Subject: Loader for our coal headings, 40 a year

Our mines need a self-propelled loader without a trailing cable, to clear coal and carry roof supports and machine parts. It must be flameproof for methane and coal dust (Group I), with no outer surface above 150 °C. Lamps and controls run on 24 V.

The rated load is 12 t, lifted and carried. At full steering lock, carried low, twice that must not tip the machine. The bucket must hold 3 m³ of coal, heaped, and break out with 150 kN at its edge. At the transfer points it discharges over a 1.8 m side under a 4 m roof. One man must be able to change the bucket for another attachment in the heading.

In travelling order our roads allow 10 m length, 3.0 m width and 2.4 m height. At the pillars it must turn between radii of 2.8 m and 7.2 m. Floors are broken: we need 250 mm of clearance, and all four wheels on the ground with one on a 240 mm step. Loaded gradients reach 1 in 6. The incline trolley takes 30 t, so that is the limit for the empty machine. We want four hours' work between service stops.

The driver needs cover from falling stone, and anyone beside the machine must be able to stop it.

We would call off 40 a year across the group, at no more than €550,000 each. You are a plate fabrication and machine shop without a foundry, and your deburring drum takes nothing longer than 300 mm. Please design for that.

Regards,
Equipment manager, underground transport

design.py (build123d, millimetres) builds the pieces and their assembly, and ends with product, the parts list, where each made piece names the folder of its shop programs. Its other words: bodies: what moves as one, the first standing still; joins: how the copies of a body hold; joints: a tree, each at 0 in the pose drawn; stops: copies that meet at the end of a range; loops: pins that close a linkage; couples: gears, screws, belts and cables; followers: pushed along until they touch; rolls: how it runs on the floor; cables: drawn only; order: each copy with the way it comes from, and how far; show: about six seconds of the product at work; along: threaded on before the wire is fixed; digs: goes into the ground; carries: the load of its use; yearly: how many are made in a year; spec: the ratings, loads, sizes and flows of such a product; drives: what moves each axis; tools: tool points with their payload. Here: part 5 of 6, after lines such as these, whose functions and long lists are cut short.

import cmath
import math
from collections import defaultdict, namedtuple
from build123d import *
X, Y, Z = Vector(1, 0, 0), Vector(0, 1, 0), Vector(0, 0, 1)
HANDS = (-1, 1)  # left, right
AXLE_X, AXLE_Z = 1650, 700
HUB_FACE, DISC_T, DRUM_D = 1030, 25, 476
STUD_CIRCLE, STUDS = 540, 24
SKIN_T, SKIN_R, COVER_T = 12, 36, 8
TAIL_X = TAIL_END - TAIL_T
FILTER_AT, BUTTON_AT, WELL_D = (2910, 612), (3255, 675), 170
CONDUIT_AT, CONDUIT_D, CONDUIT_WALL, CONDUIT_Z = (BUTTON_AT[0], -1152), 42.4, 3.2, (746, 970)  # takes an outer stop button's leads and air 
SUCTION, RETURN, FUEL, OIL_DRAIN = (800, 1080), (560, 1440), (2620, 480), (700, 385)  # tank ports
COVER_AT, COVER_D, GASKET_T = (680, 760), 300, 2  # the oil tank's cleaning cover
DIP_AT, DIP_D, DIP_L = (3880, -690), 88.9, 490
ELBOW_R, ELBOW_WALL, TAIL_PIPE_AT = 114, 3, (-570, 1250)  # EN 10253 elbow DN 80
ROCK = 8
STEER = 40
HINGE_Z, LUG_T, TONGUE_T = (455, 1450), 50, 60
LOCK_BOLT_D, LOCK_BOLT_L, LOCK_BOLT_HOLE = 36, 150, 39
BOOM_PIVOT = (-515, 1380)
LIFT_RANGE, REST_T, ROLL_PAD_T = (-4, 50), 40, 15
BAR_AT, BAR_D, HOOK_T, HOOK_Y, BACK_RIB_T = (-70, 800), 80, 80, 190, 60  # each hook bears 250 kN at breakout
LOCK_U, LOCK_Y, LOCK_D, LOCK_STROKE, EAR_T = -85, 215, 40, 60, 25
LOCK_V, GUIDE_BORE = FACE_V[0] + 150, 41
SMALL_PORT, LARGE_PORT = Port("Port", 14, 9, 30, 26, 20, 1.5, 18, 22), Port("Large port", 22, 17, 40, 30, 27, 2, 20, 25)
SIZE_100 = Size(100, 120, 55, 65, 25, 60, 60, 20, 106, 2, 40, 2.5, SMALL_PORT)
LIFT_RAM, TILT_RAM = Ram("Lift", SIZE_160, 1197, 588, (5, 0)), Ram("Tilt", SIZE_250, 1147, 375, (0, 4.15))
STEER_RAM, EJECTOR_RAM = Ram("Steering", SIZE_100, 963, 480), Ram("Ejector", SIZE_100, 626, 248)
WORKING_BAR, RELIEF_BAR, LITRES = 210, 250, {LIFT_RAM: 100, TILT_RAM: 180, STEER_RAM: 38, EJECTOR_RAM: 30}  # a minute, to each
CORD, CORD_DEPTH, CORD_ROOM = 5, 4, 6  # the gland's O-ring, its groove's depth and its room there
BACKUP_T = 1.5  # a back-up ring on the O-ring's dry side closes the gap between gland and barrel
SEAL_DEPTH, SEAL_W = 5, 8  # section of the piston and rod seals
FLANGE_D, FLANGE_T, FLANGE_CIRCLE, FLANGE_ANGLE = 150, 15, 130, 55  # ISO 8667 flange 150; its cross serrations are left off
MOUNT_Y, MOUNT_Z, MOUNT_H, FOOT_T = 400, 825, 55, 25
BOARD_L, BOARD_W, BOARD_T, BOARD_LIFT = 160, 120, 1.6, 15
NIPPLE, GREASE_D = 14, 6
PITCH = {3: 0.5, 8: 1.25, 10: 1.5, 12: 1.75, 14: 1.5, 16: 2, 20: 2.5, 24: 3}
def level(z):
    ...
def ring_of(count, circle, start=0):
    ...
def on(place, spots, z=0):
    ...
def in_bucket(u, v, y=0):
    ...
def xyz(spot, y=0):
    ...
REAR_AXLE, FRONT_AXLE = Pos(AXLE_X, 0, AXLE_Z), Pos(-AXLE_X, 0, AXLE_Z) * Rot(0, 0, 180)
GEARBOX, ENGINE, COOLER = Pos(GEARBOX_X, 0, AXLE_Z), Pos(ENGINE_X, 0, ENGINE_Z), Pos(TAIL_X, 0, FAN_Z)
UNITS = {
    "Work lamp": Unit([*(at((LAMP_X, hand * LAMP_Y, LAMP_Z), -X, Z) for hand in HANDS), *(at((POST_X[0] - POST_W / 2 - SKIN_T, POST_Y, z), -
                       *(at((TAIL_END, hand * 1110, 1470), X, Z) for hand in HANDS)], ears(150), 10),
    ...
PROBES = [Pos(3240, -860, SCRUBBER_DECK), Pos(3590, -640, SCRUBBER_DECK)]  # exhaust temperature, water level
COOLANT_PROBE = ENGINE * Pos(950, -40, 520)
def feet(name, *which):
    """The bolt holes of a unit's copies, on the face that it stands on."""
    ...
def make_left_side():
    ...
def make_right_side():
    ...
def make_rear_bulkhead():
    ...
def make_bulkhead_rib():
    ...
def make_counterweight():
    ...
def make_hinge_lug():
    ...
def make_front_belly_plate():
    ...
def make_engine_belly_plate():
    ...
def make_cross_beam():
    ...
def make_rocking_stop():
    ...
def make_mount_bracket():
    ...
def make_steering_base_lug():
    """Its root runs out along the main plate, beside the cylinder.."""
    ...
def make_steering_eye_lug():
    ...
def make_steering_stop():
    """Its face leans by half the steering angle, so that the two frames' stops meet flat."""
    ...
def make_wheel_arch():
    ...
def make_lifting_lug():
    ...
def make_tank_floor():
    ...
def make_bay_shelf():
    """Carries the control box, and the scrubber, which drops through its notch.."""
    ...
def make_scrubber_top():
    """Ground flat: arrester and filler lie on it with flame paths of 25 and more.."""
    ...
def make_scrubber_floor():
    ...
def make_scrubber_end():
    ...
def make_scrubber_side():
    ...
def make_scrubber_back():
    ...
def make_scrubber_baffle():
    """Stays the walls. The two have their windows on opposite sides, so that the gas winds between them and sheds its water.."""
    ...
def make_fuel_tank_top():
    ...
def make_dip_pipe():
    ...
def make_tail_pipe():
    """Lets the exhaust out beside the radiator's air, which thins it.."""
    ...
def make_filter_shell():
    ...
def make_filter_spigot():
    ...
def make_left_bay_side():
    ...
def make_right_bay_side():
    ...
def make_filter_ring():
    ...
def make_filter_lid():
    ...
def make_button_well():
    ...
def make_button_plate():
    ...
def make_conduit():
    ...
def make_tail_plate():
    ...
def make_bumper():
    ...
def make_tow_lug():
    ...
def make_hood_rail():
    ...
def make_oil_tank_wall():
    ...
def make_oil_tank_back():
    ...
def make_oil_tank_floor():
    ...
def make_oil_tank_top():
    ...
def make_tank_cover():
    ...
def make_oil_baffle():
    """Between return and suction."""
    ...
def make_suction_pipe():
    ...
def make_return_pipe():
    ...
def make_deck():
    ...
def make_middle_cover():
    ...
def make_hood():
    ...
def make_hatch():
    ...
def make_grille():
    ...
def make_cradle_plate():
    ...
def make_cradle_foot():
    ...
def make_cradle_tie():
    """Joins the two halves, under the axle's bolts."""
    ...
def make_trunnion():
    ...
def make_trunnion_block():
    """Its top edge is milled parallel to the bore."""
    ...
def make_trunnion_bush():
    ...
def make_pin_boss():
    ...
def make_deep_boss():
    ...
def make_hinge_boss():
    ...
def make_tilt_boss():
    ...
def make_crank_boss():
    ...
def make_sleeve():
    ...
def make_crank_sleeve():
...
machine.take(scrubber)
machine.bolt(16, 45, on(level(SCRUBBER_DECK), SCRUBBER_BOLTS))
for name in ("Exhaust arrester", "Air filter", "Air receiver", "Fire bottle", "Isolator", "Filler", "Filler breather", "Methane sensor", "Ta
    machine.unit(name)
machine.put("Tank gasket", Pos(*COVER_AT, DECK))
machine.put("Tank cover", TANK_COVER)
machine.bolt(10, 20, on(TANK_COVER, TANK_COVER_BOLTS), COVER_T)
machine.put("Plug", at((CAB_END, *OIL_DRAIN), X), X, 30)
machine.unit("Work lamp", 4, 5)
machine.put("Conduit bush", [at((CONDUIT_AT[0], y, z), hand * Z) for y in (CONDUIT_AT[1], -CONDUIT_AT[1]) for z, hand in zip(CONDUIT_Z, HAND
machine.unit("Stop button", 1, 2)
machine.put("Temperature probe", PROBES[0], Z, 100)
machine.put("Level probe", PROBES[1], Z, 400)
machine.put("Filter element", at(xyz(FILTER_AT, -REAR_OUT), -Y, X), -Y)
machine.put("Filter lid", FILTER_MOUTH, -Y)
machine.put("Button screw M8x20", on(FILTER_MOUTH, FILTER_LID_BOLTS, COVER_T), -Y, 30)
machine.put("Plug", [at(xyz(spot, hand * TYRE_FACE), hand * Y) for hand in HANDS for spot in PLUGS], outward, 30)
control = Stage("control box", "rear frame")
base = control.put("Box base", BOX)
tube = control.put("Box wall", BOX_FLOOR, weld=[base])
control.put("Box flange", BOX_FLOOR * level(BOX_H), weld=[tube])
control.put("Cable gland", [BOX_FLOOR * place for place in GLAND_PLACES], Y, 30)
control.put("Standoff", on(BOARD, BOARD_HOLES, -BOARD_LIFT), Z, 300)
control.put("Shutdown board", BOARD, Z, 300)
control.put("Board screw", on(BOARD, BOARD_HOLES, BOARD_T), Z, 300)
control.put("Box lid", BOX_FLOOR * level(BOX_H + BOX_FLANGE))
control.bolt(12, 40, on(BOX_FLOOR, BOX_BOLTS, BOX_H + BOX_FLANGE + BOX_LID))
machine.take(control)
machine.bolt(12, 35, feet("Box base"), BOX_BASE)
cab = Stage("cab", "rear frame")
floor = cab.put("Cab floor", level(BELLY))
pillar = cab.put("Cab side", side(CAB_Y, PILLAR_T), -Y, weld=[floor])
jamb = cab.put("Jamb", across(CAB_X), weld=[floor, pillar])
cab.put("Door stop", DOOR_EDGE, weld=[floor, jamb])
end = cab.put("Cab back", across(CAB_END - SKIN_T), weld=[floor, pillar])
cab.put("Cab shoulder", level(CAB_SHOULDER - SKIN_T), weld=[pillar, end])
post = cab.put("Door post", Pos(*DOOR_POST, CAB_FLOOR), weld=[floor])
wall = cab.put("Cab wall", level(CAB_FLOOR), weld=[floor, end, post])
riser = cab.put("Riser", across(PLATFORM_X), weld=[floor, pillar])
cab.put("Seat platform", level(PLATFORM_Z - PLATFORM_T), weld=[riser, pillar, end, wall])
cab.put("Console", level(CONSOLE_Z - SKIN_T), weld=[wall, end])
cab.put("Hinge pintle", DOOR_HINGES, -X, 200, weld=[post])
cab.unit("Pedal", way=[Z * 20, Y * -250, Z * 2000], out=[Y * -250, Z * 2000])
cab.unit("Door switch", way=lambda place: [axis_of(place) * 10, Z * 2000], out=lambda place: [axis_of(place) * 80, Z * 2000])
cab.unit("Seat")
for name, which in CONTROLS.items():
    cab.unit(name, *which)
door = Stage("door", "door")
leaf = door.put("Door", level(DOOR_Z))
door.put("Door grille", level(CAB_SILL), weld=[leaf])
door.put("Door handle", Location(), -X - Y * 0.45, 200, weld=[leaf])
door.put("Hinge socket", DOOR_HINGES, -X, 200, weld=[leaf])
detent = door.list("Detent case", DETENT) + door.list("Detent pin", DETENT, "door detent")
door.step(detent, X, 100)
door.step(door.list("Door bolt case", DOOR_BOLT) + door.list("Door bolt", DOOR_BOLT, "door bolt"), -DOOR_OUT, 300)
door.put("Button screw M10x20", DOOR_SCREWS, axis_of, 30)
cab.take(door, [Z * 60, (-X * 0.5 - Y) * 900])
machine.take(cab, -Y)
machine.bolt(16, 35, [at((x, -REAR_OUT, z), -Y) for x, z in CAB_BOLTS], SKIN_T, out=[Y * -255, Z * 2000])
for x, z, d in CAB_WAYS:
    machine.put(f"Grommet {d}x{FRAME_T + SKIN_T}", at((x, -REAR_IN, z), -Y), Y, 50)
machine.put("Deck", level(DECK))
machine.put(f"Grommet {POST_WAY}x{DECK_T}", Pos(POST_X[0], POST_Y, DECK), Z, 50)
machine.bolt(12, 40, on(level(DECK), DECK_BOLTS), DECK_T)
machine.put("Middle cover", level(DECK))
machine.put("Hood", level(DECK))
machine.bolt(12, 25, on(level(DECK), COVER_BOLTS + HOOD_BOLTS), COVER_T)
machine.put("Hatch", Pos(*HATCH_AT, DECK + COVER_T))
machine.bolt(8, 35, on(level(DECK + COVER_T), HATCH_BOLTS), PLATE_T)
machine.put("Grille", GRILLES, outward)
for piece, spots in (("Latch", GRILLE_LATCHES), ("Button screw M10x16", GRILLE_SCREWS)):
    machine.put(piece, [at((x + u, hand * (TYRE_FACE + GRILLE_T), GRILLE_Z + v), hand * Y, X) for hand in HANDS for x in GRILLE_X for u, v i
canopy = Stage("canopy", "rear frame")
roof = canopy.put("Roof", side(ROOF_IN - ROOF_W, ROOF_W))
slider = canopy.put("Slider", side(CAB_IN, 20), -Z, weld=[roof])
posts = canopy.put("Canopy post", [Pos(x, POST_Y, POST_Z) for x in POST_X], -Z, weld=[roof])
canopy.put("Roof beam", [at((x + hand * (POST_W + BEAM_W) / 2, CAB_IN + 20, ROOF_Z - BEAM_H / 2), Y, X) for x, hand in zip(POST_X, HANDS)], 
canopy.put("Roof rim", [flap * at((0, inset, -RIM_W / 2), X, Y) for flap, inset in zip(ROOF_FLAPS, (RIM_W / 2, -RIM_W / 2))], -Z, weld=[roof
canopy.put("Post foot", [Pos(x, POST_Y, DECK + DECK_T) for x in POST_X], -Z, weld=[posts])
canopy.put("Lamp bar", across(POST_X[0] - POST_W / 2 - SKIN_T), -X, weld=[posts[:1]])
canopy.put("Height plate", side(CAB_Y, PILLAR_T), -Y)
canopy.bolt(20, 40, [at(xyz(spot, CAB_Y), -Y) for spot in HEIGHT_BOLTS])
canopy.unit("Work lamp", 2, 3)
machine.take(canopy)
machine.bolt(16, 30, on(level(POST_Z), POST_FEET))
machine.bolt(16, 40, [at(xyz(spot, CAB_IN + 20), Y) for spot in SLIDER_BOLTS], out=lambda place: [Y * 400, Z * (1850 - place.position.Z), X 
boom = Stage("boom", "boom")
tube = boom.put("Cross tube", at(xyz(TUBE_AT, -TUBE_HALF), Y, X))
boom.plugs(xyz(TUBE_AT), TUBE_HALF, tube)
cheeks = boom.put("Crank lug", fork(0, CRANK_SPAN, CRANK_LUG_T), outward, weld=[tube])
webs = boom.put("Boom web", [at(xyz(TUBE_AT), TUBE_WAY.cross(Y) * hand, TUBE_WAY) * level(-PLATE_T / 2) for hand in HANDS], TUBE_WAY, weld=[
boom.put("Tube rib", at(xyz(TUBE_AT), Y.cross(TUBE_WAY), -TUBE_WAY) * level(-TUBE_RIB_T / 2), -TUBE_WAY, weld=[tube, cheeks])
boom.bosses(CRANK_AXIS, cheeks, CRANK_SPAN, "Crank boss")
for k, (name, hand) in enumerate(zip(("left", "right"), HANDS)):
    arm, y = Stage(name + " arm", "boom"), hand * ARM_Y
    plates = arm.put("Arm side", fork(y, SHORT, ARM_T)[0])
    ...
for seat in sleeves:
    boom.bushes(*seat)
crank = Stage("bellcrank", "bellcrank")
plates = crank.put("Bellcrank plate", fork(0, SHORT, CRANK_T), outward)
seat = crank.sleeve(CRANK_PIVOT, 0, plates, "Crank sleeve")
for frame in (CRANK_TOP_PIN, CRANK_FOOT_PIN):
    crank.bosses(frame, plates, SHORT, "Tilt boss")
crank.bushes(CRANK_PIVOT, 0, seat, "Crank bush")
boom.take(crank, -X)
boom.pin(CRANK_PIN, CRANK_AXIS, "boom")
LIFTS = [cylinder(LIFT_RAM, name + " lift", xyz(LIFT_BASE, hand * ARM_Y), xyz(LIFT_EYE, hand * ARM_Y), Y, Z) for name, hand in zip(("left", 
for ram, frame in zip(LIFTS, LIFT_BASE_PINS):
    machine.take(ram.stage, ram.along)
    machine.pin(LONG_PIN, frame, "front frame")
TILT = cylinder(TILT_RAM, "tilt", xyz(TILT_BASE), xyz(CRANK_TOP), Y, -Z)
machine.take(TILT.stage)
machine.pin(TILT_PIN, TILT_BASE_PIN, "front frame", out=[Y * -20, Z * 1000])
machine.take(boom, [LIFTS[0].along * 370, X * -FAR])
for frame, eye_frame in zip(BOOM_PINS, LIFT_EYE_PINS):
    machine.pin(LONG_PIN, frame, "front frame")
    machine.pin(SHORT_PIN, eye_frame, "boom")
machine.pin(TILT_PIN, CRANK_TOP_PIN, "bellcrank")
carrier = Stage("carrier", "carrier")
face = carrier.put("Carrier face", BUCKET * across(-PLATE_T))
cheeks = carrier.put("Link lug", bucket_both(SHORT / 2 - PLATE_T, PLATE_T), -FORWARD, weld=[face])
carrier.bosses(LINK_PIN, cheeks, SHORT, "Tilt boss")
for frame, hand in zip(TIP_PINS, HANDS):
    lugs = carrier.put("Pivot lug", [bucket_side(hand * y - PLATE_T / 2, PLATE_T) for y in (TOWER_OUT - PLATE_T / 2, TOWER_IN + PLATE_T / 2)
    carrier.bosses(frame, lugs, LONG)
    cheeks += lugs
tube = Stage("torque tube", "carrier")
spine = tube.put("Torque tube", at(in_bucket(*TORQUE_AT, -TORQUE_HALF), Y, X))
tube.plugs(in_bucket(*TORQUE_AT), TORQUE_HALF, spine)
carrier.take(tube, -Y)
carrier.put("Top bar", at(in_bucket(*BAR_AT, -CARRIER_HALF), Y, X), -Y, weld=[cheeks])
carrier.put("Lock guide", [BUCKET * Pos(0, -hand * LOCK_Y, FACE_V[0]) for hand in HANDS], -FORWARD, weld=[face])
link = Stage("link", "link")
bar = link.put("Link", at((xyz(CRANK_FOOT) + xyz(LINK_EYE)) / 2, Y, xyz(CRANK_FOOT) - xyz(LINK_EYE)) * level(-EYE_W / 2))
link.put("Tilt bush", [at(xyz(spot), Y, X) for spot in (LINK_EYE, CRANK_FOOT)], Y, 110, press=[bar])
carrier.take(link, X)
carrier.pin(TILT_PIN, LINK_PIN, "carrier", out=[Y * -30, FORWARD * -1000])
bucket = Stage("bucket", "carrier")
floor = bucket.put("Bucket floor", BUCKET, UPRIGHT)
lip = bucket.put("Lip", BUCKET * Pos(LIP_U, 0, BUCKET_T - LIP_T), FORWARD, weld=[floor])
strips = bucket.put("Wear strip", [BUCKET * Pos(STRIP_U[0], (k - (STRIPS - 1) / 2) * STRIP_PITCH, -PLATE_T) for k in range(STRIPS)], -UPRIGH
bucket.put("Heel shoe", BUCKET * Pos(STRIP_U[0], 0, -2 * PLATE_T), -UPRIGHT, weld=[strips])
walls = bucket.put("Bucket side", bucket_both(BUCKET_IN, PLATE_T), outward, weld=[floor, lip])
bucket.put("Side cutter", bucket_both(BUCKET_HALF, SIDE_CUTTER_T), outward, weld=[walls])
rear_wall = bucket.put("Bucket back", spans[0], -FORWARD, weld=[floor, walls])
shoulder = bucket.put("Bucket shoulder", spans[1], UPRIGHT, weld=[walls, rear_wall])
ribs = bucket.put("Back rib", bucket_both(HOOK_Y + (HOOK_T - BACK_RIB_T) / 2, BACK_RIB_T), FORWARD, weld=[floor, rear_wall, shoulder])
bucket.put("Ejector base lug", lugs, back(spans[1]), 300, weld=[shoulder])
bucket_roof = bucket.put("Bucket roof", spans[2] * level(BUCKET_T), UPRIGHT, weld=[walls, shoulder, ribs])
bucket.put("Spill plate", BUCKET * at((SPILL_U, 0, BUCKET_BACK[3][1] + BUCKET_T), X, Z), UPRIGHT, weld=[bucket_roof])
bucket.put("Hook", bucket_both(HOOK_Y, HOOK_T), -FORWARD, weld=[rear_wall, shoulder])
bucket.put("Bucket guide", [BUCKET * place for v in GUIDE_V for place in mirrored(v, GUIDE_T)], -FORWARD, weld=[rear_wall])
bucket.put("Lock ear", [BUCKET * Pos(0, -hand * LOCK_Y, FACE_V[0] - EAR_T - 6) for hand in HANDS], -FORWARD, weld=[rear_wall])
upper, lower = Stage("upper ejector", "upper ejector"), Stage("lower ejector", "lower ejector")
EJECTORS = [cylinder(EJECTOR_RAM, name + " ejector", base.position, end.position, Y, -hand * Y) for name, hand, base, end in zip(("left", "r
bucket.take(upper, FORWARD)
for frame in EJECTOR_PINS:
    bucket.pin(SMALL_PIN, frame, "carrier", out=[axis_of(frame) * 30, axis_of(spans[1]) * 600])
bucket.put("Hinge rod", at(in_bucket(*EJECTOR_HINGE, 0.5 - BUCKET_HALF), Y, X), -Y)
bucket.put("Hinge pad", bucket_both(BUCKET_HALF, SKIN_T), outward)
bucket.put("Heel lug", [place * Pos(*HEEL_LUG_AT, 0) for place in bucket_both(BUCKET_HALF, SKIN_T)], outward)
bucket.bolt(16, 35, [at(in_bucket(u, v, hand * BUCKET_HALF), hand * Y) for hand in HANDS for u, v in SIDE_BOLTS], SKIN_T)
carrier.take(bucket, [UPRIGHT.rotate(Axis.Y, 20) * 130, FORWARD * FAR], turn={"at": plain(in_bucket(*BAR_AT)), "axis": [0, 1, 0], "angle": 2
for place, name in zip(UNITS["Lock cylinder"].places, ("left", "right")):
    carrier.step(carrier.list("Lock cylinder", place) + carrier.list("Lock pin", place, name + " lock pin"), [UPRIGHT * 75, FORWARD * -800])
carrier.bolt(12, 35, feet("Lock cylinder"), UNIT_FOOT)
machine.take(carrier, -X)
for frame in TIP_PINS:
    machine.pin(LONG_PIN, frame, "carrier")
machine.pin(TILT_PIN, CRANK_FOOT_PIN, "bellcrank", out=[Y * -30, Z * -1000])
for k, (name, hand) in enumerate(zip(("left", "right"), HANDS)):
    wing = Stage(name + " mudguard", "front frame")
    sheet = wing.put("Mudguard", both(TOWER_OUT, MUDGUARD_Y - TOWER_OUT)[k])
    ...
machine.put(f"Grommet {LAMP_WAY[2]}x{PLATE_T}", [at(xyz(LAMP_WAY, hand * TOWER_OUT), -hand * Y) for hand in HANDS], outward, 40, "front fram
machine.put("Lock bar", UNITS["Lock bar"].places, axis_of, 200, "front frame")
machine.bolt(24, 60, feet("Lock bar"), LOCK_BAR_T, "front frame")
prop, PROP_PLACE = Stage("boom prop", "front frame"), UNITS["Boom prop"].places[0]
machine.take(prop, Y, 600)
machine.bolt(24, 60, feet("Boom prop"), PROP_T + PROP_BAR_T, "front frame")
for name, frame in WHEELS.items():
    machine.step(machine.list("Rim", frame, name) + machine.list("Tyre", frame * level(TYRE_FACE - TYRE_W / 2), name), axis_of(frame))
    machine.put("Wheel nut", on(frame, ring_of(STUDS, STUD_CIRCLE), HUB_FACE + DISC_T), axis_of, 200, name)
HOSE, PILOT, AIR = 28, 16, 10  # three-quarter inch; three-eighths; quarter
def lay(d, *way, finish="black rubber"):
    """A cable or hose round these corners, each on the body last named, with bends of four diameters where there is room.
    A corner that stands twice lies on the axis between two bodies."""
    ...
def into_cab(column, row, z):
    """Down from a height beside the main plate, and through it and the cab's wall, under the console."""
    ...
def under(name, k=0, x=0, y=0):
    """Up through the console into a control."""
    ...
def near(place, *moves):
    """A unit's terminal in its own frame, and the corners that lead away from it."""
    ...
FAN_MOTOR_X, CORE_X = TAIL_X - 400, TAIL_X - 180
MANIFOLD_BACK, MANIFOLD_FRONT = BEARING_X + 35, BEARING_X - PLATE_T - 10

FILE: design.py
for ram in (*LIFTS, TILT):  # from a tee on the rod end, pressure opens the holding valve for lowering and tipping
    lay(AIR, ram.name + " barrel", *near(ram.ports[1], (-HOSE / 2, 0, 20)), *near(ram.ports[0], (26, 0, -30)))
lay(PILOT, "front frame", (MANIFOLD_FRONT, 0, 965), (-850, 0, 880), (-1000, 150, 850), (-1400, 150, 900), (-AXLE_X, 150, 1000), (-AXLE_X, 150, AXLE_Z + 205))


def down_the_boom(hand, lane):
    """From the manifold up through the deck, along the arm's inner side, and round the axes of boom and carrier, where its length stays the same."""
    outlet, y, x = hand * (55 + 40 * lane), hand * (205 + 25 * lane), -800 + 40 * lane
    root, tip = xyz(BOOM_PIVOT, y) + X * 170, in_bucket(*((-150, 60) if lane else (-205, 185)), y)
    return ["front frame", (MANIFOLD_FRONT, outlet, 1020), (x, outlet, 1020), (x, y, 1075), (x, y, 1190), root,
            "boom", root, (-1050, y, 1470), (-1500, y, 1540), (-1980, y, 1450), (-2260, y, 800), (-2330, y, 480), tip, "carrier", tip]


for ram, hand in zip(EJECTORS, HANDS):
    lay(PILOT, *down_the_boom(hand, 0), in_bucket(LOCK_U - 100, LOCK_V, hand * LOCK_Y), in_bucket(LOCK_U - 38, LOCK_V, hand * LOCK_Y))
    for lane, (stub, past_pivot) in enumerate(zip(ram.ports, ([(135, 960)], [(175, 940), (160, 760)])), 1):
        y = hand * (HOOK_Y + HOOK_T + 2 + 18 * lane)
        lay(PILOT, *down_the_boom(hand, lane), in_bucket(-290, 480, y), in_bucket(-300, 760, y), in_bucket(-100, 1130, y), in_bucket(60 + 35 * lane, 1020, y),
            ram.name + " barrel", *(in_bucket(u, v, y) for u, v in past_pivot), *near(stub, (-50, 0, PILOT / 2 - 1), (12, 0, PILOT / 2 - 1)))

# Intake, exhaust, coolant, fuel, starting air and fire suppression
lay(75, (3799, 594, 1400), (3680, 455, 1400), (3300, 425, 1310), (3095, 425, 1310))
INLET, OUTLET = (near(elbow, (ELBOW_R, 0, ELBOW_R), (ELBOW_R + 300, 0, ELBOW_R)) for elbow in ELBOWS)
for way in ([(3190, -420, 1420), (3190, DIP_AT[1], 1420), (*DIP_AT, 1420), DIP_TOP],  # turbine to scrubber
            [(3330, -570, 1089), (3330, -410, 1089), *INLET[::-1]],  # arrester to filter
            [*OUTLET, (3150, *TAIL_PIPE_AT), (TAIL_X - 10, *TAIL_PIPE_AT)]):  # filter to tail pipe
    lay(88, *way, finish="stainless steel")
lay(50, (3620, -20, 1340), (3740, -20, 1545), (3700, -390, 1500), (CORE_X, -390, 1500))
lay(50, (3620, 300, 840), (3690, 300, 840), (3810, 380, 840), (CORE_X, 380, 840))
lay(14, *near(FUEL_PORT, (0, 0, SMALL_PORT.height)), xyz(FUEL, 340), (2560, 340, 700), (2560, 340, 1050), (2780, 230, 1050), (2890, 230, 1050))
lay(PILOT, (3420, 345, 1070), (3420, 480, 1070), (3420, 560, 1200), (3420, 640, 1200))
lay(HOSE, (2750, 640, 1200), (2750, 440, 1200), (2950, 440, 1000), (2950, 440, 730), (2950, 302, 730))
# The starting signal passes the right and the left outer stop button, the scrubber's float valve, the cab's stop button, the park valve (brakes on) and the start button
AIR_IN, AIR_OUT = (Vector(CONDUIT_AT[0] + hand * 10.5, CONDUIT_AT[1], BUTTON_AT[1] + 28) for hand in HANDS)
RIGHT_IN, RIGHT_OUT = (Vector(spot.X, -spot.Y, spot.Z) for spot in (AIR_IN, AIR_OUT))
lay(AIR, (3120, 860, 1420), (3120, 860, 1540), (3120, 1100, 1540), RIGHT_IN + Z * 450, RIGHT_IN)
lay(AIR, RIGHT_OUT, RIGHT_OUT + Z * 450, (3160, 1100, 1592), (3120, -1100, 1592), AIR_IN + Z * 450, AIR_IN)
lay(AIR, AIR_OUT, AIR_OUT + Z * 330, (3470, CONDUIT_AT[1], 1033), (3470, -700, 1033), *near(PROBES[1], (-60, 0, 32), (-10, 0, 32)))
lay(AIR, *near(PROBES[1], (0, 10, 32), (0, 140, 32)), (3590, -455, 1575), (760, -455, 1575), *into_cab(1, 1, 1500), *under("Stop button", 0, 14, -6))
lay(AIR, *under("Stop button", 0, -14, -14)[::-1], *under("Park valve", 0, 0, -4))
lay(AIR, *under("Park valve", 0, 16, 6)[::-1], *under("Start button", 0, -10, -10))
lay(AIR, *under("Start button", 0, 8, 6)[::-1], *into_cab(1, 0, 1540)[::-1], (880, 230, 1575), (2600, 230, 1575), (2600, 480, 1200), (2850, 480, 900), (2850, 400, 730), (2850, 295, 730))  # on to the starter's relay

lay(AIR, (3060, 275, 785), (3060, 330, 900), (3060, 355, 1215))  # and to the shut-off valve, which it holds open until the alternator gives current
for place, x in zip(UNITS["Fire bottle"].places, (3400, 3470)):
    nozzle = place.position + Z * 500
    lay(PILOT, nozzle + Y * 25, nozzle + Y * 500, (x, -200, 1480), (x, -110, 1440), finish="#c8202c rubber")
FIRST_BOTTLE, SECOND_BOTTLE = UNITS["Fire bottle"].places  # fired by the knob in the cab, or by a tube over the engine that bursts in a fire
lay(AIR, *under("Fire knob")[::-1], *into_cab(1, -1, 1560)[::-1], (800, -430, 1595), (3360, -430, 1595), *near(FIRST_BOTTLE, (0, 0, 616), (0, 0, 520)), finish="#c8202c rubber")
lay(AIR, *near(FIRST_BOTTLE, (0, -25, 480)), *near(SECOND_BOTTLE, (0, 25, 480)), finish="#c8202c rubber")
lay(AIR, *near(SECOND_BOTTLE, (0, 0, 520), (0, 0, 616)), (3660, -150, 1570), (2850, -60, 1560), (2850, -60, 1460), finish="#c8202c rubber")


def copies(name, piece):
    return [place * piece for place in PLACES[name]]


if __name__ == "__main__":
    assembly = Compound(children=[
        *copies("Front belly plate", make_front_belly_plate()),  # Front belly plate
        *copies("Left side", make_left_side()),  # Left side
        *copies("Right side", make_right_side()),  # Right side
        *copies("Rear bulkhead", make_rear_bulkhead()),  # Rear bulkhead
        *copies("Bulkhead rib", make_bulkhead_rib()),  # Bulkhead rib
        *copies("Engine belly plate", make_engine_belly_plate()),  # Engine belly plate
        *copies("Cross beam", make_cross_beam()),  # Cross beam
        *copies("Rocking stop", make_rocking_stop()),  # Rocking stop
        *copies("Steering base lug", make_steering_base_lug()),  # Steering base lug
        *copies("Mount bracket", make_mount_bracket()),  # Mount bracket
        *copies("Hinge lug", make_hinge_lug()),  # Hinge lug
        *copies("Hinge boss", make_hinge_boss()),  # Hinge boss
        *copies("Steering stop", make_steering_stop()),  # Steering stop
        *copies("Wheel arch", make_wheel_arch()),  # Wheel arch
        *copies("Lifting lug", make_lifting_lug()),  # Lifting lug
        *copies("Tank floor", make_tank_floor()),  # Tank floor
        *copies("Tail plate", make_tail_plate()),  # Tail plate
        *copies("Tail pipe", make_tail_pipe()),  # Tail pipe
        *copies("Counterweight", make_counterweight()),  # Counterweight
        *copies("Exhaust elbow", make_exhaust_elbow()),  # Exhaust elbow
        *copies("Port", make_port()),  # Port
        *copies("Filter spigot", make_filter_spigot()),  # Filter spigot
        *copies("Filter shell", make_filter_shell()),  # Filter shell
        *copies("Bay shelf", make_bay_shelf()),  # Bay shelf
        *copies("Fuel tank top", make_fuel_tank_top()),  # Fuel tank top
        *copies("Left bay side", make_left_bay_side()),  # Left bay side
        *copies("Button well", make_button_well()),  # Button well
        *copies("Button plate", make_button_plate()),  # Button plate
        *copies("Filter ring", make_filter_ring()),  # Filter ring
        *copies("Right bay side", make_right_bay_side()),  # Right bay side
        *copies("Conduit", make_conduit()),  # Conduit
        *copies("Hood rail", make_hood_rail()),  # Hood rail
        *copies("Bumper", make_bumper()),  # Bumper
        *copies("Tow lug", make_tow_lug()),  # Tow lug
        *copies("Oil tank floor", make_oil_tank_floor()),  # Oil tank floor
        *copies("Suction pipe", make_suction_pipe()),  # Suction pipe
        *copies("Return pipe", make_return_pipe()),  # Return pipe
        *copies("Oil baffle", make_oil_baffle()),  # Oil baffle
        *copies("Oil tank wall", make_oil_tank_wall()),  # Oil tank wall
        *copies("Oil tank back", make_oil_tank_back()),  # Oil tank back
        *copies("Oil tank top", make_oil_tank_top()),  # Oil tank top
        *copies("Tower floor", make_tower_floor()),  # Tower floor
        *copies("Front bulkhead", make_front_bulkhead()),  # Front bulkhead
        *copies("Inner tower", make_inner_tower()),  # Inner tower
        *copies("Bearing wall", make_bearing_wall()),  # Bearing wall
        *copies("Tower deck", make_tower_deck()),  # Tower deck
        *copies("Tilt lug", make_tilt_lug()),  # Tilt lug
        *copies("Tilt boss", make_tilt_boss()),  # Tilt boss
        *copies("Axle pad", make_axle_pad()),  # Axle pad
        *copies("Boom rest", make_boom_rest()),  # Boom rest
        *copies("Outer tower", make_outer_tower()),  # Outer tower
        *copies("Pin boss", make_pin_boss()),  # Pin boss
        *copies("Deep boss", make_deep_boss()),  # Deep boss
        *copies("Tongue", make_tongue()),  # Tongue
        *copies("Steering eye lug", make_steering_eye_lug()),  # Steering eye lug
        *copies("Bearing housing", make_bearing_housing()),  # Bearing housing
        *copies("Ball outer", make_ball_outer()),  # Ball outer
        *copies("Ball inner", make_ball_inner()),  # Ball inner
        *copies("Bearing cap", make_bearing_cap()),  # Bearing cap
        *copies("Bolt M16x45", make_bolt(16, 45)),  # Bolt M16x45
        *copies("Thrust washer", make_thrust_washer()),  # Thrust washer
        *copies("Centre bearing", make_centre_bearing()),  # Centre bearing
        *copies("Front shaft", make_front_shaft()),  # Front shaft
        *copies("Bolt M16x35", make_bolt(16, 35)),  # Bolt M16x35
        *copies("Manifold", make_manifold()),  # Manifold
        *copies("Bolt M12x25", make_bolt(12, 25)),  # Bolt M12x25
        *copies("Axle housing", make_axle_housing()),  # Axle housing
        *copies("Brake pack", make_brake_pack()),  # Brake pack
        *copies("Hub bearings", make_hub_bearings()),  # Hub bearings
        *copies("Pinion", make_pinion()),  # Pinion
        *copies("Half shafts", make_half_shafts()),  # Half shafts
        *copies("Hub", make_hub()),  # Hub
        *copies("Bolt M24x80", make_bolt(24, 80)),  # Bolt M24x80
        *copies("Bolt M12x30", make_bolt(12, 30)),  # Bolt M12x30
        *copies("Cradle plate", make_cradle_plate()),  # Cradle plate
        *copies("Trunnion", make_trunnion()),  # Trunnion
        *copies("Cradle foot", make_cradle_foot()),  # Cradle foot
        *copies("Trunnion block", make_trunnion_block()),  # Trunnion block
        *copies("Trunnion bush", make_trunnion_bush()),  # Trunnion bush
        *copies("Nipple", make_nipple()),  # Nipple
        *copies("Cradle tie", make_cradle_tie()),  # Cradle tie
        *copies("Bolt M24x160", make_bolt(24, 160)),  # Bolt M24x160
        *copies("Bolt M24x110", make_bolt(24, 110)),  # Bolt M24x110
        *copies("Steering barrel", make_steering_barrel()),  # Steering barrel
        *copies("Cap 100", make_cap_100()),  # Cap 100
        *copies("Small eye", make_small_eye()),  # Small eye
        *copies("Small bush", make_small_bush()),  # Small bush
        *copies("Steering rod", make_steering_rod()),  # Steering rod
        *copies("Gland 100", make_gland_100()),  # Gland 100
        *copies("Back-up ring 100", make_backup_ring(100)),  # Back-up ring 100
        *copies("O ring 92x5", make_o_ring(92, 5)),  # O ring 92x5
        *copies("Rod seal 55", make_rod_seal(55)),  # Rod seal 55
        *copies("Wiper 55", make_wiper(55)),  # Wiper 55
        *copies("O ring 37x2.5", make_o_ring(37, 2.5)),  # O ring 37x2.5
        *copies("Piston 100", make_piston_100()),  # Piston 100
        *copies("Piston seal 100", make_piston_seal(100)),  # Piston seal 100
        *copies("Small pin", make_small_pin()),  # Small pin
        *copies("Small keeper", make_small_keeper()),  # Small keeper
        *copies("Rubber mount", make_rubber_mount()),  # Rubber mount
        *copies("Gearbox", make_gearbox()),  # Gearbox
        *copies("Input shaft", make_input_shaft()),  # Input shaft
        *copies("Clutch shaft", make_clutch_shaft()),  # Clutch shaft
        *copies("Output shaft", make_output_shaft()),  # Output shaft
        *copies("Rear shaft", make_rear_shaft()),  # Rear shaft
        *copies("Engine", make_engine()),  # Engine
        *copies("Converter", make_converter()),  # Converter
        *copies("Crankshaft", make_crankshaft()),  # Crankshaft
        *copies("Converter shaft", make_converter_shaft()),  # Converter shaft
        *copies("Pump", make_pump()),  # Pump
        *copies("Air starter", make_air_starter()),  # Air starter
        *copies("Compressor", make_compressor()),  # Compressor
        *copies("Alternator", make_alternator()),  # Alternator
        *copies("Intake arrester", make_intake_arrester()),  # Intake arrester
        *copies("Temperature probe", make_temperature_probe()),  # Temperature probe
        *copies("Radiator", make_radiator()),  # Radiator
        *copies("Fan motor", make_fan_motor()),  # Fan motor
        *copies("Fan", make_fan()),  # Fan
        *copies("Bolt M12x70", make_bolt(12, 70)),  # Bolt M12x70
        *copies("Upper shaft", make_upper_shaft()),  # Upper shaft
        *copies("Flange yoke", make_flange_yoke()),  # Flange yoke
        *copies("Spider", make_spider()),  # Spider
        *copies("Slip sleeve", make_slip_sleeve()),  # Slip sleeve
        *copies("Slip shaft", make_slip_shaft()),  # Slip shaft
        *copies("Hinge pin", make_hinge_pin()),  # Hinge pin
        *copies("Keeper", make_keeper()),  # Keeper
        *copies("Lock bolt", make_lock_bolt()),  # Lock bolt
        *copies("Lock nut", make_lock_nut()),  # Lock nut
        *copies("Main valve", make_main_valve()),  # Main valve
        *copies("Cable cleat", make_cable_cleat()),  # Cable cleat
        *copies("Bolt M8x20", make_bolt(8, 20)),  # Bolt M8x20
        *copies("Accumulator", make_accumulator()),  # Accumulator
        *copies("Brake valve", make_brake_valve()),  # Brake valve
        *copies("Bolt M10x25", make_bolt(10, 25)),  # Bolt M10x25
        *copies("Scrubber floor", make_scrubber_floor()),  # Scrubber floor
        *copies("Scrubber end", make_scrubber_end()),  # Scrubber end
        *copies("Scrubber side", make_scrubber_side()),  # Scrubber side
        *copies("Scrubber back", make_scrubber_back()),  # Scrubber back
        *copies("Scrubber baffle", make_scrubber_baffle()),  # Scrubber baffle
        *copies("Scrubber top", make_scrubber_top()),  # Scrubber top
        *copies("Dip pipe", make_dip_pipe()),  # Dip pipe
        *copies("Plug", make_plug()),  # Plug
        *copies("Exhaust arrester", make_exhaust_arrester()),  # Exhaust arrester
        *copies("Air filter", make_air_filter()),  # Air filter
        *copies("Air receiver", make_air_receiver()),  # Air receiver
        *copies("Fire bottle", make_fire_bottle()),  # Fire bottle
        *copies("Isolator", make_isolator()),  # Isolator
        *copies("Filler", make_filler()),  # Filler
        *copies("Filler breather", make_filler_breather()),  # Filler breather
        *copies("Methane sensor", make_methane_sensor()),  # Methane sensor
        *copies("Tail lamp", make_tail_lamp()),  # Tail lamp
        *copies("Tank gasket", make_tank_gasket()),  # Tank gasket
        *copies("Tank cover", make_tank_cover()),  # Tank cover
        *copies("Bolt M10x20", make_bolt(10, 20)),  # Bolt M10x20
        *copies("Work lamp", make_work_lamp()),  # Work lamp
        *copies("Conduit bush", make_conduit_bush()),  # Conduit bush

        *copies("Stop button", make_stop_button()),  # Stop button
        *copies("Level probe", make_level_probe()),  # Level probe
        *copies("Filter element", make_filter_element()),  # Filter element
        *copies("Filter lid", make_filter_lid()),  # Filter lid
        *copies("Button screw M8x20", make_button_screw(8, 20)),  # Button screw M8x20
        *copies("Box base", make_box_base()),  # Box base
        *copies("Box wall", make_box_wall()),  # Box wall
        *copies("Box flange", make_box_flange()),  # Box flange
        *copies("Cable gland", make_cable_gland()),  # Cable gland
        *copies("Standoff", make_standoff()),  # Standoff
        *copies("Shutdown board", make_shutdown_board()),  # Shutdown board
        *copies("Board screw", make_board_screw()),  # Board screw
        *copies("Box lid", make_box_lid()),  # Box lid
        *copies("Bolt M12x40", make_bolt(12, 40)),  # Bolt M12x40
        *copies("Bolt M12x35", make_bolt(12, 35)),  # Bolt M12x35
        *copies("Cab floor", make_cab_floor()),  # Cab floor
        *copies("Cab side", make_cab_side()),  # Cab side
        *copies("Jamb", make_jamb()),  # Jamb
        *copies("Door stop", make_door_stop()),  # Door stop
        *copies("Cab back", make_cab_back()),  # Cab back
        *copies("Cab shoulder", make_cab_shoulder()),  # Cab shoulder
        *copies("Door post", make_door_post()),  # Door post
        *copies("Cab wall", make_cab_wall()),  # Cab wall
        *copies("Riser", make_riser()),  # Riser
        *copies("Seat platform", make_seat_platform()),  # Seat platform
        *copies("Console", make_console()),  # Console
        *copies("Hinge pintle", make_hinge_pintle()),  # Hinge pintle
        *copies("Pedal", make_pedal()),  # Pedal
        *copies("Door switch", make_door_switch()),  # Door switch
        *copies("Seat", make_seat()),  # Seat
        *copies("Joystick", make_joystick()),  # Joystick
        *copies("Twin lever", make_twin_lever()),  # Twin lever
        *copies("Park valve", make_park_valve()),  # Park valve
        *copies("Fire knob", make_fire_knob()),  # Fire knob
        *copies("Display", make_display()),  # Display
        *copies("Start button", make_start_button()),  # Start button
        *copies("Door", make_door()),  # Door
        *copies("Door grille", make_door_grille()),  # Door grille
        *copies("Door handle", make_door_handle()),  # Door handle
        *copies("Hinge socket", make_hinge_socket()),  # Hinge socket
        *copies("Detent case", make_detent_case()),  # Detent case
        *copies("Detent pin", make_detent_pin()),  # Detent pin
        *copies("Door bolt case", make_door_bolt_case()),  # Door bolt case
        *copies("Door bolt", make_door_bolt()),  # Door bolt
        *copies("Button screw M10x20", make_button_screw(10, 20)),  # Button screw M10x20
        *copies("Grommet 170x42", make_grommet(170, 42)),  # Grommet 170x42
        *copies("Grommet 60x42", make_grommet(60, 42)),  # Grommet 60x42
        *copies("Deck", make_deck()),  # Deck
        *copies("Grommet 60x20", make_grommet(60, 20)),  # Grommet 60x20
        *copies("Middle cover", make_middle_cover()),  # Middle cover
        *copies("Hood", make_hood()),  # Hood
        *copies("Hatch", make_hatch()),  # Hatch
        *copies("Bolt M8x35", make_bolt(8, 35)),  # Bolt M8x35
        *copies("Grille", make_grille()),  # Grille
        *copies("Latch", make_latch()),  # Latch
        *copies("Button screw M10x16", make_button_screw(10, 16)),  # Button screw M10x16
        *copies("Roof", make_roof()),  # Roof
        *copies("Slider", make_slider()),  # Slider
        *copies("Canopy post", make_canopy_post()),  # Canopy post
        *copies("Roof beam", make_roof_beam()),  # Roof beam
        *copies("Roof rim", make_roof_rim()),  # Roof rim
        *copies("Post foot", make_post_foot()),  # Post foot
        *copies("Lamp bar", make_lamp_bar()),  # Lamp bar
        *copies("Height plate", make_height_plate()),  # Height plate
        *copies("Bolt M20x40", make_bolt(20, 40)),  # Bolt M20x40
        *copies("Bolt M16x30", make_bolt(16, 30)),  # Bolt M16x30
        *copies("Bolt M16x40", make_bolt(16, 40)),  # Bolt M16x40
        *copies("Cross tube", make_cross_tube()),  # Cross tube
        *copies("Tube plug", make_tube_plug()),  # Tube plug
        *copies("Crank lug", make_crank_lug()),  # Crank lug
        *copies("Boom web", make_boom_web()),  # Boom web
        *copies("Tube rib", make_tube_rib()),  # Tube rib
        *copies("Crank boss", make_crank_boss()),  # Crank boss
        *copies("Arm side", make_arm_side()),  # Arm side
        *copies("Arm belly", make_arm_belly()),  # Arm belly
        *copies("Arm shin", make_arm_shin()),  # Arm shin
        *copies("Arm top", make_arm_top()),  # Arm top
        *copies("Roll back pad", make_roll_back_pad()),  # Roll back pad
        *copies("Sleeve", make_sleeve()),  # Sleeve
        *copies("Bush", make_bush()),  # Bush
        *copies("Bellcrank plate", make_bellcrank_plate()),  # Bellcrank plate
        *copies("Crank sleeve", make_crank_sleeve()),  # Crank sleeve
        *copies("Crank bush", make_crank_bush()),  # Crank bush
        *copies("Crank pin", make_crank_pin()),  # Crank pin
        *copies("Crank keeper", make_crank_keeper()),  # Crank keeper
        *copies("Lift barrel", make_lift_barrel()),  # Lift barrel
        *copies("Cap 160", make_cap_160()),  # Cap 160
        *copies("Eye", make_eye()),  # Eye
        *copies("Large port", make_large_port()),  # Large port
        *copies("Lift rod", make_lift_rod()),  # Lift rod
        *copies("Gland 160", make_gland_160()),  # Gland 160
        *copies("Back-up ring 160", make_backup_ring(160)),  # Back-up ring 160
        *copies("O ring 152x5", make_o_ring(152, 5)),  # O ring 152x5
        *copies("Rod seal 90", make_rod_seal(90)),  # Rod seal 90
        *copies("Wiper 90", make_wiper(90)),  # Wiper 90
        *copies("O ring 59.5x5", make_o_ring(59.5, 5)),  # O ring 59.5x5
        *copies("Piston 160", make_piston_160()),  # Piston 160
        *copies("Piston seal 160", make_piston_seal(160)),  # Piston seal 160
        *copies("Holding valve", make_holding_valve()),  # Holding valve
        *copies("Long pin", make_long_pin()),  # Long pin
        *copies("Tilt barrel", make_tilt_barrel()),  # Tilt barrel
        *copies("Cap 250", make_cap_250()),  # Cap 250
        *copies("Tilt eye", make_tilt_eye()),  # Tilt eye
        *copies("Tilt bush", make_tilt_bush()),  # Tilt bush
        *copies("Tilt rod", make_tilt_rod()),  # Tilt rod
        *copies("Gland 250", make_gland_250()),  # Gland 250
        *copies("Back-up ring 250", make_backup_ring(250)),  # Back-up ring 250
        *copies("O ring 242x5", make_o_ring(242, 5)),  # O ring 242x5
        *copies("Rod seal 120", make_rod_seal(120)),  # Rod seal 120
        *copies("Wiper 120", make_wiper(120)),  # Wiper 120
        *copies("O ring 85.5x5", make_o_ring(85.5, 5)),  # O ring 85.5x5
        *copies("Piston 250", make_piston_250()),  # Piston 250
        *copies("Piston seal 250", make_piston_seal(250)),  # Piston seal 250
        *copies("Tilt pin", make_tilt_pin()),  # Tilt pin
        *copies("Tilt keeper", make_tilt_keeper()),  # Tilt keeper
        *copies("Short pin", make_short_pin()),  # Short pin
        *copies("Carrier face", make_carrier_face()),  # Carrier face
        *copies("Link lug", make_link_lug()),  # Link lug
        *copies("Pivot lug", make_pivot_lug()),  # Pivot lug
        *copies("Torque tube", make_torque_tube()),  # Torque tube
        *copies("Top bar", make_top_bar()),  # Top bar
        *copies("Lock guide", make_lock_guide()),  # Lock guide
        *copies("Link", make_link()),  # Link
        *copies("Bucket floor", make_bucket_floor()),  # Bucket floor
        *copies("Lip", make_lip()),  # Lip
        *copies("Wear strip", make_wear_strip()),  # Wear strip
        *copies("Heel shoe", make_heel_shoe()),  # Heel shoe
        *copies("Bucket side", make_bucket_side()),  # Bucket side
        *copies("Side cutter", make_side_cutter()),  # Side cutter
        *copies("Bucket back", make_bucket_back()),  # Bucket back
        *copies("Bucket shoulder", make_bucket_shoulder()),  # Bucket shoulder
        *copies("Back rib", make_back_rib()),  # Back rib
        *copies("Ejector base lug", make_ejector_base_lug()),  # Ejector base lug
        *copies("Bucket roof", make_bucket_roof()),  # Bucket roof
        *copies("Spill plate", make_spill_plate()),  # Spill plate
        *copies("Hook", make_hook()),  # Hook
        *copies("Bucket guide", make_bucket_guide()),  # Bucket guide
        *copies("Lock ear", make_lock_ear()),  # Lock ear
        *copies("Upper ejector plate", make_upper_ejector_plate()),  # Upper ejector plate
        *copies("Knuckle", make_knuckle()),  # Knuckle
        *copies("Ejector rib", make_ejector_rib()),  # Ejector rib
        *copies("Ejector eye lug", make_ejector_eye_lug()),  # Ejector eye lug
        *copies("Lower ejector plate", make_lower_ejector_plate()),  # Lower ejector plate
        *copies("Knee rod", make_knee_rod()),  # Knee rod
        *copies("Knee washer", make_knee_washer()),  # Knee washer
        *copies("Set screw", make_set_screw()),  # Set screw
        *copies("Ejector barrel", make_ejector_barrel()),  # Ejector barrel
        *copies("Ejector rod", make_ejector_rod()),  # Ejector rod
        *copies("Hinge rod", make_hinge_rod()),  # Hinge rod
        *copies("Hinge pad", make_hinge_pad()),  # Hinge pad
        *copies("Heel lug", make_heel_lug()),  # Heel lug
        *copies("Lock cylinder", make_lock_cylinder()),  # Lock cylinder
        *copies("Lock pin", make_lock_pin()),  # Lock pin
        *copies("Mudguard", make_mudguard()),  # Mudguard
        *copies("Mudguard flange", make_mudguard_flange()),  # Mudguard flange
        *copies("Valance", make_valance()),  # Valance
        *copies("Stowage pad", make_stowage_pad()),  # Stowage pad
        *copies("Skirt", make_skirt()),  # Skirt
        *copies("Bolt M10x16", make_bolt(10, 16)),  # Bolt M10x16
        *copies("Lamp guard", make_lamp_guard()),  # Lamp guard
        *copies("Lamp plate", make_lamp_plate()),  # Lamp plate
        *copies("Lamp roof", make_lamp_roof()),  # Lamp roof
        *copies("Grommet 45x25", make_grommet(45, 25)),  # Grommet 45x25
        *copies("Lock bar", make_lock_bar()),  # Lock bar
        *copies("Bolt M24x60", make_bolt(24, 60)),  # Bolt M24x60
        *copies("Boom prop", make_boom_prop()),  # Boom prop
        *copies("Prop bar", make_prop_bar()),  # Prop bar
        *copies("Rim", make_rim()),  # Rim
        *copies("Tyre", make_tyre()),  # Tyre
        *copies("Wheel nut", make_wheel_nut()),  # Wheel nut
    ])


# ---------------------------------------------------------------- The product

WHITE, ORANGE, DARK, SLATE, BLACK, RED = "white paint", "#ee6a26 paint", "#2b333a paint", "#46586a paint", "#1d2024 paint", "#c8202c paint"
S355, S690, S235, WEAR, ALLOY, BRONZE = "structural steel S355", "structural steel S690QL", "mild steel S235", "wear steel 450 HB", "alloy steel 42CrMo4", "phosphor bronze"
MADE = {
    (S355, WHITE): "Left side, Right side, Rear bulkhead, Front belly plate, Engine belly plate, Cross beam, Rocking stop, Mount bracket, Steering base lug, Wheel arch, Lifting lug, Tank floor, "
                   "Bulkhead rib, Bay shelf, Fuel tank top, Filter shell, Filter spigot, Left bay side, Right bay side, Filter ring, Filter lid, Button well, Button plate, Conduit, Tail plate, Tail pipe, Bumper, Hood rail, "
                   "Oil tank wall, Oil tank back, Oil tank floor, Oil tank top, Oil baffle, Suction pipe, Return pipe, Tank cover, Deck, Cab floor, Seat platform, Riser, Door stop, Cab side, Jamb, Cab back, Cab shoulder, Cab wall, Console, Door post, Door",
    (S235, WHITE): "Middle cover, Hood, Counterweight",
    (S355, ORANGE): "Steering eye lug, Steering stop, Tow lug, Hatch, Pin boss, Deep boss, Tilt boss, Crank boss, Sleeve, Crank sleeve, Outer tower, Inner tower, Front bulkhead, Tower floor, Tower deck, Bearing wall, Axle pad, Boom rest, Tongue, Tilt lug, "
                    "Lamp guard, Lamp plate, Lamp roof, Roll back pad, Cross tube, Tube plug, Crank lug, Boom web, Tube rib, Bellcrank plate, Carrier face, Pivot lug, Link lug, Torque tube, Top bar, "
                    "Lock guide, Bucket back, Bucket shoulder, Bucket roof, Spill plate, Heel lug, Hinge pad, Hook, Bucket guide, Lock ear, Ejector base lug, Ejector eye lug, Upper ejector plate, Lower ejector plate, Ejector rib, Knuckle, Knee rod",
    (S690, ORANGE): "Arm side, Arm top, Arm belly, Arm shin, Back rib",
    (WEAR, ORANGE): "Bucket side, Side cutter, Bucket floor, Lip, Wear strip, Heel shoe",
    (S355, DARK): "Hinge lug, Hinge boss, Cradle plate, Cradle foot, Cradle tie, Trunnion, Trunnion block, Stowage pad, Bearing housing, Bearing cap, Door grille, Door handle, Canopy post, Post foot, Lamp bar, Box base, Box wall, Box flange, Box lid",
    (S235, DARK): "Grille, Mudguard, Mudguard flange, Valance",
    (S355, SLATE): "Roof, Roof rim, Roof beam, Slider, Height plate",
    (S355, BLACK): "Lift barrel, Tilt barrel, Steering barrel, Ejector barrel, Cap 100, Cap 160, Cap 250, Eye, Tilt eye, Small eye, Port, Large port, Link",
    (S355, RED): "Lock bar, Boom prop, Prop bar",
    (S355, "chrome"): "Lift rod, Tilt rod, Steering rod, Ejector rod",
    (S355, "zinc steel"): "Keeper, Tilt keeper, Crank keeper, Small keeper, Knee washer",
    (ALLOY, "blackened steel"): "Long pin, Short pin, Hinge pin, Tilt pin, Crank pin, Small pin",
    ("case-hardening steel 16MnCr5", "steel"): "Tilt bush, Crank bush",
    (ALLOY, "steel"): "Hinge rod",
    ("ductile iron", "cast iron"): "Piston 100, Piston 160, Piston 250, Gland 100, Gland 160, Gland 250",
    (BRONZE, "bronze"): "Bush, Small bush, Trunnion bush, Thrust washer",
    ("stainless steel 316", "stainless steel"): "Scrubber top, Scrubber floor, Scrubber end, Scrubber side, Scrubber back, Scrubber baffle, Dip pipe",
    ("rubber NR", "black rubber"): "Skirt",
    ("FR4", "green"): "Shutdown board",
}
pieces = {name: {"folder": name.lower().replace(" ", "_"), "material": material, "finish": finish} for (material, finish), names in MADE.items() for name in names.split(", ")}


def thread(place, d, depth, male=False, pitch=None):
    """A thread that starts at a place and runs against its z axis."""
    return {"male": male, "d": d, "pitch": pitch or PITCH[d], "from": plain(place.position), "to": plain((place * level(-depth)).position)}


def tapped(places, d, depth):
    return [thread(place, d, depth) for place in places]


def buy(name, what, kilograms, finish=DARK, threads=(), material="steel"):
    pieces[name] = {"bought": what, "grams": round(1000 * kilograms), "finish": finish, "material": material, **({"threads": list(threads)} if threads else {})}


for ram in (LIFT_RAM, TILT_RAM, STEER_RAM, EJECTOR_RAM):
    size = ram.size
    pieces[ram.name + " barrel"]["threads"] = [thread(level(barrel_length(ram)), size.thread, size.gland / 2, False, size.pitch)]
    pieces[ram.name + " rod"]["threads"] = [thread(level(-2 * size.pitch), size.stud, size.piston - 2 - 2 * size.pitch, True, size.pitch)]
    pieces[f"Gland {size.bore}"]["threads"] = [thread(level(-2 * size.pitch), size.thread, size.gland / 2 - 3 - 2 * size.pitch, True, size.pitch)]
    pieces[f"Piston {size.bore}"]["threads"] = [thread(level(size.piston - 2 * size.pitch), size.stud, size.piston - 2 * size.pitch, False, size.pitch)]
    buy(f"Piston seal {size.bore}", f"double-acting piston seal {size.bore} x {size.bore - 2 * SEAL_DEPTH} x {SEAL_W}, 250 bar", size.bore / 5000, "black rubber", material="rubber NBR")
    buy(f"Back-up ring {size.bore}", f"back-up ring {size.bore - 2 * CORD_DEPTH} x {size.bore} x {BACKUP_T}, NBR 90 Shore A", size.bore / 40000, "black rubber", material="rubber NBR")
    buy(f"Rod seal {size.rod}", f"rod seal {size.rod} x {size.rod + 2 * SEAL_DEPTH} x {SEAL_W}, 250 bar", size.rod / 5000, "black rubber", material="rubber NBR")
    buy(f"Wiper {size.rod}", f"rod wiper {size.rod} x {size.rod + WIPER_W} x {WIPER_T}", 0.02, "black rubber", material="rubber NBR")

for name in PLACES:  # bolts are of class 10.9; they, the pistons and the glands are set with thread-locker
    if name.startswith(("Bolt M", "Button screw M")):
        pieces[name] = {"bought": ("ISO4017 " if name.startswith("Bolt") else "ISO7380 ") + name.split()[-1]}
    elif name.startswith("O ring"):
        pieces[name] = {"bought": "ORING " + name.split()[-1], "material": "rubber NBR"}
    elif name.startswith("Grommet"):
        buy(name, "rubber grommet " + name.split()[-1], 0.05, "black rubber", material="rubber NBR")
pieces.update({"Wheel nut": {"bought": "ISO4032 M20", "finish": "blackened steel"}, "Board screw": {"bought": "ISO7045 M3x6"}})

AXLE = "planetary drive axle 26:1 with spring-applied wet brakes"
POWER_PACK = "flameproof six-cylinder diesel motor 7 l 170 kW with torque converter and offset gearbox"
POWERSHIFT, CARDAN, COOLING = "powershift gearbox, 4 speeds each way", "telescopic cardan shaft 8 kN m", "radiator with hydraulic and transmission oil coolers, hydraulic fan motor with its control valve, and fan"
WHEEL, BALL, LOCK, FRONT_SHAFT = "solid tyre 1400 x 450 on its rim", "spherical plain bearing GE 80 ES 2RS", "lock cylinder 50/40 x 60, sprung out and drawn in by oil", "drive shaft with flanged centre bearing"
flange_threads = lambda *faces: [hole for face in faces for hole in tapped(flange_holes(face), 12, FLANGE_T)]
buy("Tyre", WHEEL, 470, "#2a2e31 rubber", material="rubber NR")
buy("Rim", WHEEL, 215, SLATE)
buy("Axle housing", AXLE, 820, DARK, tapped(PAD_HOLES, 24, 45))
buy("Brake pack", AXLE, 60, "steel")
buy("Hub bearings", AXLE, 18, "steel")
buy("Hub", AXLE, 230, SLATE, [thread(stud, 20, DISC_T + 24, True) for stud in on(Location(), ring_of(STUDS, STUD_CIRCLE), HUB_FACE + DISC_T + 24)])
buy("Half shafts", AXLE, 120, "steel")
buy("Pinion", AXLE, 18, "steel", flange_threads(PINION_FACE))
buy("Engine", POWER_PACK, 850, "#d9a520 paint", [*tapped(within(ENGINE, [spot for unit in ENGINE_HOLES[12] for spot in feet(unit)]), 12, 22), thread(within(ENGINE, [COOLANT_PROBE])[0], 16, 20)])
buy("Converter", POWER_PACK, 130, SLATE, tapped(within(ENGINE, feet("Pump")), 16, 28))
buy("Crankshaft", POWER_PACK, 170, "steel")
buy("Converter shaft", POWER_PACK, 20, "steel", flange_threads(CONVERTER_FACE))
buy("Gearbox", POWERSHIFT, 290, SLATE)
buy("Input shaft", POWERSHIFT, 25, "steel", flange_threads(INPUT_FACE))
buy("Clutch shaft", POWERSHIFT, 90, "steel")
buy("Output shaft", POWERSHIFT, 55, "steel", flange_threads(REAR_FACE, FRONT_FACE))
buy("Upper shaft", "cardan shaft 1180 long, flanges 150", 32, BLACK)  # this and the next shaft bend at their joints as the rubber mounts give, and are drawn rigid
buy("Rear shaft", "flexible spacer coupling 170 long, flanges 150", 8, BLACK)
buy("Front shaft", FRONT_SHAFT, 26, BLACK, flange_threads(facing(0, X)))
buy("Centre bearing", FRONT_SHAFT, 7)
for name, kilograms in (("Flange yoke", 4), ("Spider", 1.3), ("Slip sleeve", 11), ("Slip shaft", 11)):
    buy(name, CARDAN, kilograms, BLACK)
buy("Rubber mount", "rubber engine mount 105 x 55 M16", 1.5, "black rubber", [thread(level(0), 16, 28, True), thread(level(MOUNT_H), 16, 25)])
buy("Radiator", COOLING, 230, BLACK, tapped(RADIATOR_HOLES, 12, 25))
buy("Fan motor", COOLING, 9)
buy("Fan", COOLING, 12, "steel")
buy("Ball outer", BALL, 1.2, "steel")
buy("Ball inner", BALL, 1.1, "steel")
buy("Lock cylinder", LOCK, 7, BLACK)
buy("Lock pin", LOCK, 2, "chrome")
buy("Holding valve", "pilot-operated counterbalance valve 4:1 with relief 250 bar 180 l/min M27x2", 1, "zinc steel", [thread(level(0), LARGE_PORT.thread, 16, True, LARGE_PORT.pitch)])
buy("Plug", "hexagon plug M24x1.5 with captive seal", 0.12, "zinc steel", [thread(level(0), 24, SKIN_T, True, 1.5)])
buy("Cable gland", "flameproof brass cable gland M16x1.5", 0.05, "brass", [thread(level(0), 16, 8, True, 1.5)], "brass")
buy("Conduit bush", "ribbed rubber grommet for 1 1/4 inch pipe", 0.002, "black rubber", material="rubber NBR")
buy("Nipple", "button-head grease nipple M14x1.5", 0.02, "zinc steel", [thread(level(0), NIPPLE, 9, True)])
buy("Set screw", "hexagon set screw M14x1.5 x 16 with cup point", 0.04, "zinc steel", [thread(level(16), NIPPLE, 16, True)])
buy("Latch", "T-handle panel screw M10", 0.1, "zinc steel", [thread(level(0), 10, 15, True)])
buy("Standoff", "hexagon standoff M3 x 15, male and female", 0.003, "brass", [thread(level(0), 3, 6, True), thread(level(BOARD_LIFT), 3, 7)], "brass")
buy("Hinge pintle", "weld-on lift-off hinge 160 with stop", 0.7)
buy("Hinge socket", "weld-on lift-off hinge 160 with stop", 0.7)
buy("Door bolt case", "sprung slam bolt 1200 x 20", 4, "zinc steel", tapped(BOLT_CASE_HOLES, 10, 16))
buy("Door bolt", "sprung slam bolt 1200 x 20", 2, "zinc steel")
buy("Detent case", "weld-on sprung door detent 16, 250 N", 0.5)
buy("Detent pin", "weld-on sprung door detent 16, 250 N", 0.1, "steel")
buy("Lock bolt", f"hexagon bolt ISO 4014 M{LOCK_BOLT_D}x{LOCK_BOLT_L} 10.9", 1.6, "zinc steel", [thread(level(84 - LOCK_BOLT_L), LOCK_BOLT_D, 84, True, 4)])
buy("Lock nut", f"hexagon nut ISO 4032 M{LOCK_BOLT_D}", 0.37, "zinc steel", [thread(level(31), LOCK_BOLT_D, 31, False, 4)])
buy("Exhaust elbow", "welding elbow 90 degrees DN 80, EN 10253", 1.1, WHITE)
buy("Tank gasket", f"tank cover gasket {COVER_D} x {COVER_D - 60} x {GASKET_T}", 0.06, "black rubber", material="rubber NBR")
buy("Temperature probe", "intrinsically safe temperature sensor M16", 0.2, "stainless steel", [thread(level(0), 16, 12, True)])
buy("Level probe", "intrinsically safe water level sensor with float air valve M16", 0.4, "stainless steel", [thread(level(0), 16, 12, True)])
buy("Filter element", "diesel particulate filter element 280 x 670 with end gaskets", 9, "#d8cfae paint", material="paper")
for name, what, kilograms, finish in (
        ("Work lamp", "flameproof LED work lamp 24 V 10 W", 3, "chrome"), ("Tail lamp", "flameproof LED tail lamp 24 V 3 W", 3, WHITE),
        ("Pump", "hydraulic piston pump 63 cm3 250 bar SAE C", 32, BLACK), ("Air starter", "air starter motor 8 bar with relay valve", 16, SLATE),
        ("Compressor", "water-cooled air compressor 10 bar", 22, SLATE), ("Alternator", "flameproof alternator 24 V 20 A with regulator", 35, SLATE),
        ("Intake arrester", "intake flame arrester with air and fuel shut-off solenoid 24 V 12 W and air override", 18, "stainless steel"), ("Exhaust arrester", "exhaust flame arrester pack", 35, "stainless steel"),
        ("Air filter", "two-stage air filter 280 x 600", 16, BLACK), ("Air receiver", "stainless air receiver 165 l 10 bar with relief valve and charging coupling", 110, "stainless steel"),
        ("Fire bottle", "fire suppression bottle 11 l with pneumatic head", 24, RED), ("Filler", "flanged filler with gasket and screw cap", 2, "zinc steel"),
        ("Filler breather", "flanged filler breather with gasket, roll-over valve and 10 micron air filter, 400 l/min", 2, "zinc steel"),
        ("Main valve", "five-section hydraulic control valve 250 bar", 85, BLACK), ("Accumulator", "brake accumulator 6 l 210 bar", 22, BLACK),
        ("Brake valve", "brake valve with accumulator charging, pilot supply and release solenoid 24 V 12 W", 8, BLACK), ("Manifold", "hydraulic bulkhead manifold", 18, "zinc steel"),
        ("Methane sensor", "intrinsically safe methane sensor 12 V 1 W with alarm", 5, SLATE), ("Seat", "suspension seat", 40, "black plastic"),
        ("Pedal", "pilot pedal valve", 4, BLACK), ("Joystick", "pilot joystick valve", 3, "black plastic"), ("Twin lever", "two-lever pilot valve", 2.5, BLACK),
        ("Park valve", "park brake knob valve that drops out without pressure, with air interlock", 1, "#e8b418 paint"), ("Fire knob", "fire suppression strike knob with gas cartridge", 1, RED),
        ("Isolator", "flameproof isolator 24 V 10 W with intrinsically safe supply 12 V, four inputs and trip contact", 9, SLATE),
        ("Start button", "push-button air valve 10 bar", 0.6, BLACK), ("Door switch", "flameproof proximity switch 24 V 1 A, range 30", 0.5, BLACK), ("Cable cleat", "six-way cable cleat", 0.2, "black plastic"),
        ("Display", "intrinsically safe display 12 V 2 W", 3, BLACK), ("Stop button", "flameproof emergency stop button 24 V 6 A with air valve", 1, RED)):
    buy(name, what, kilograms, finish)


def hinge(name, on_body, moves, point, axis, limits=None, **more):
    return {"name": name, "type": "hinge", "on": on_body, "moves": moves, "at": plain(point), "axis": plain(axis), **({"range": list(limits)} if limits else {}), **more}


def slide(name, on_body, moves, point, axis, limits=None, **more):
    return {**hinge(name, on_body, moves, point, axis, limits, **more), "type": "slide"}


def stroke_of(ram):
    drawn = (ram.end - ram.base).length - ram.ram.closed
    return round(ram.ram.spare[0] - drawn, 2), round(ram.ram.stroke - ram.ram.spare[1] - drawn, 2)


def oil_driven(ram):
    """Working and relief pressure on the whole piston, and the flow to it. Pulling, a cylinder is weaker and faster by its rod's area; its "brake" is its holding valve"""
    area = math.pi * ram.ram.size.bore**2 / 4
    return {"joint": ram.name + " stroke", "by": [ram.barrel, ram.piston], "rated": round(area * WORKING_BAR / 10, -3), "peak": round(area * RELIEF_BAR / 10, -3),
            "speed": round(LITRES[ram.ram] * 1e6 / 60 / area), "brake": ram.ram.size is not SIZE_100}


def geared(follows, drive, ratio, *between):
    return {"follows": follows, "drive": drive, "ratio": ratio, "between": list(between), "unit": True}


SHAFT_LINE = Vector(0, 0, AXLE_Z)
RAMS = [*((ram, "rear frame", "front frame") for ram in STEERING), *((ram, "front frame", "boom") for ram in LIFTS), (TILT, "front frame", "bellcrank"), *((ram, "carrier", "upper ejector") for ram in EJECTORS)]
joints = [  # cylinders move steer, lift, tilt and eject, and the oil locked in them holds these hinges
    hinge("steer", "rear frame", "front frame", (0, 0, HINGE_Z[0]), Z, (-STEER, STEER), holds_by="load"),
    hinge("rock", "rear frame", "cradle", REAR_AXLE.position, X, (-ROCK, ROCK), holds_by="load"),  # on rough ground one wheel drops as the other climbs
    hinge("lift", "front frame", "boom", xyz(BOOM_PIVOT), Y, LIFT_RANGE, after={"tilt stroke": 0}, holds_by="load"),  # it lifts with the tilt cylinder at any length
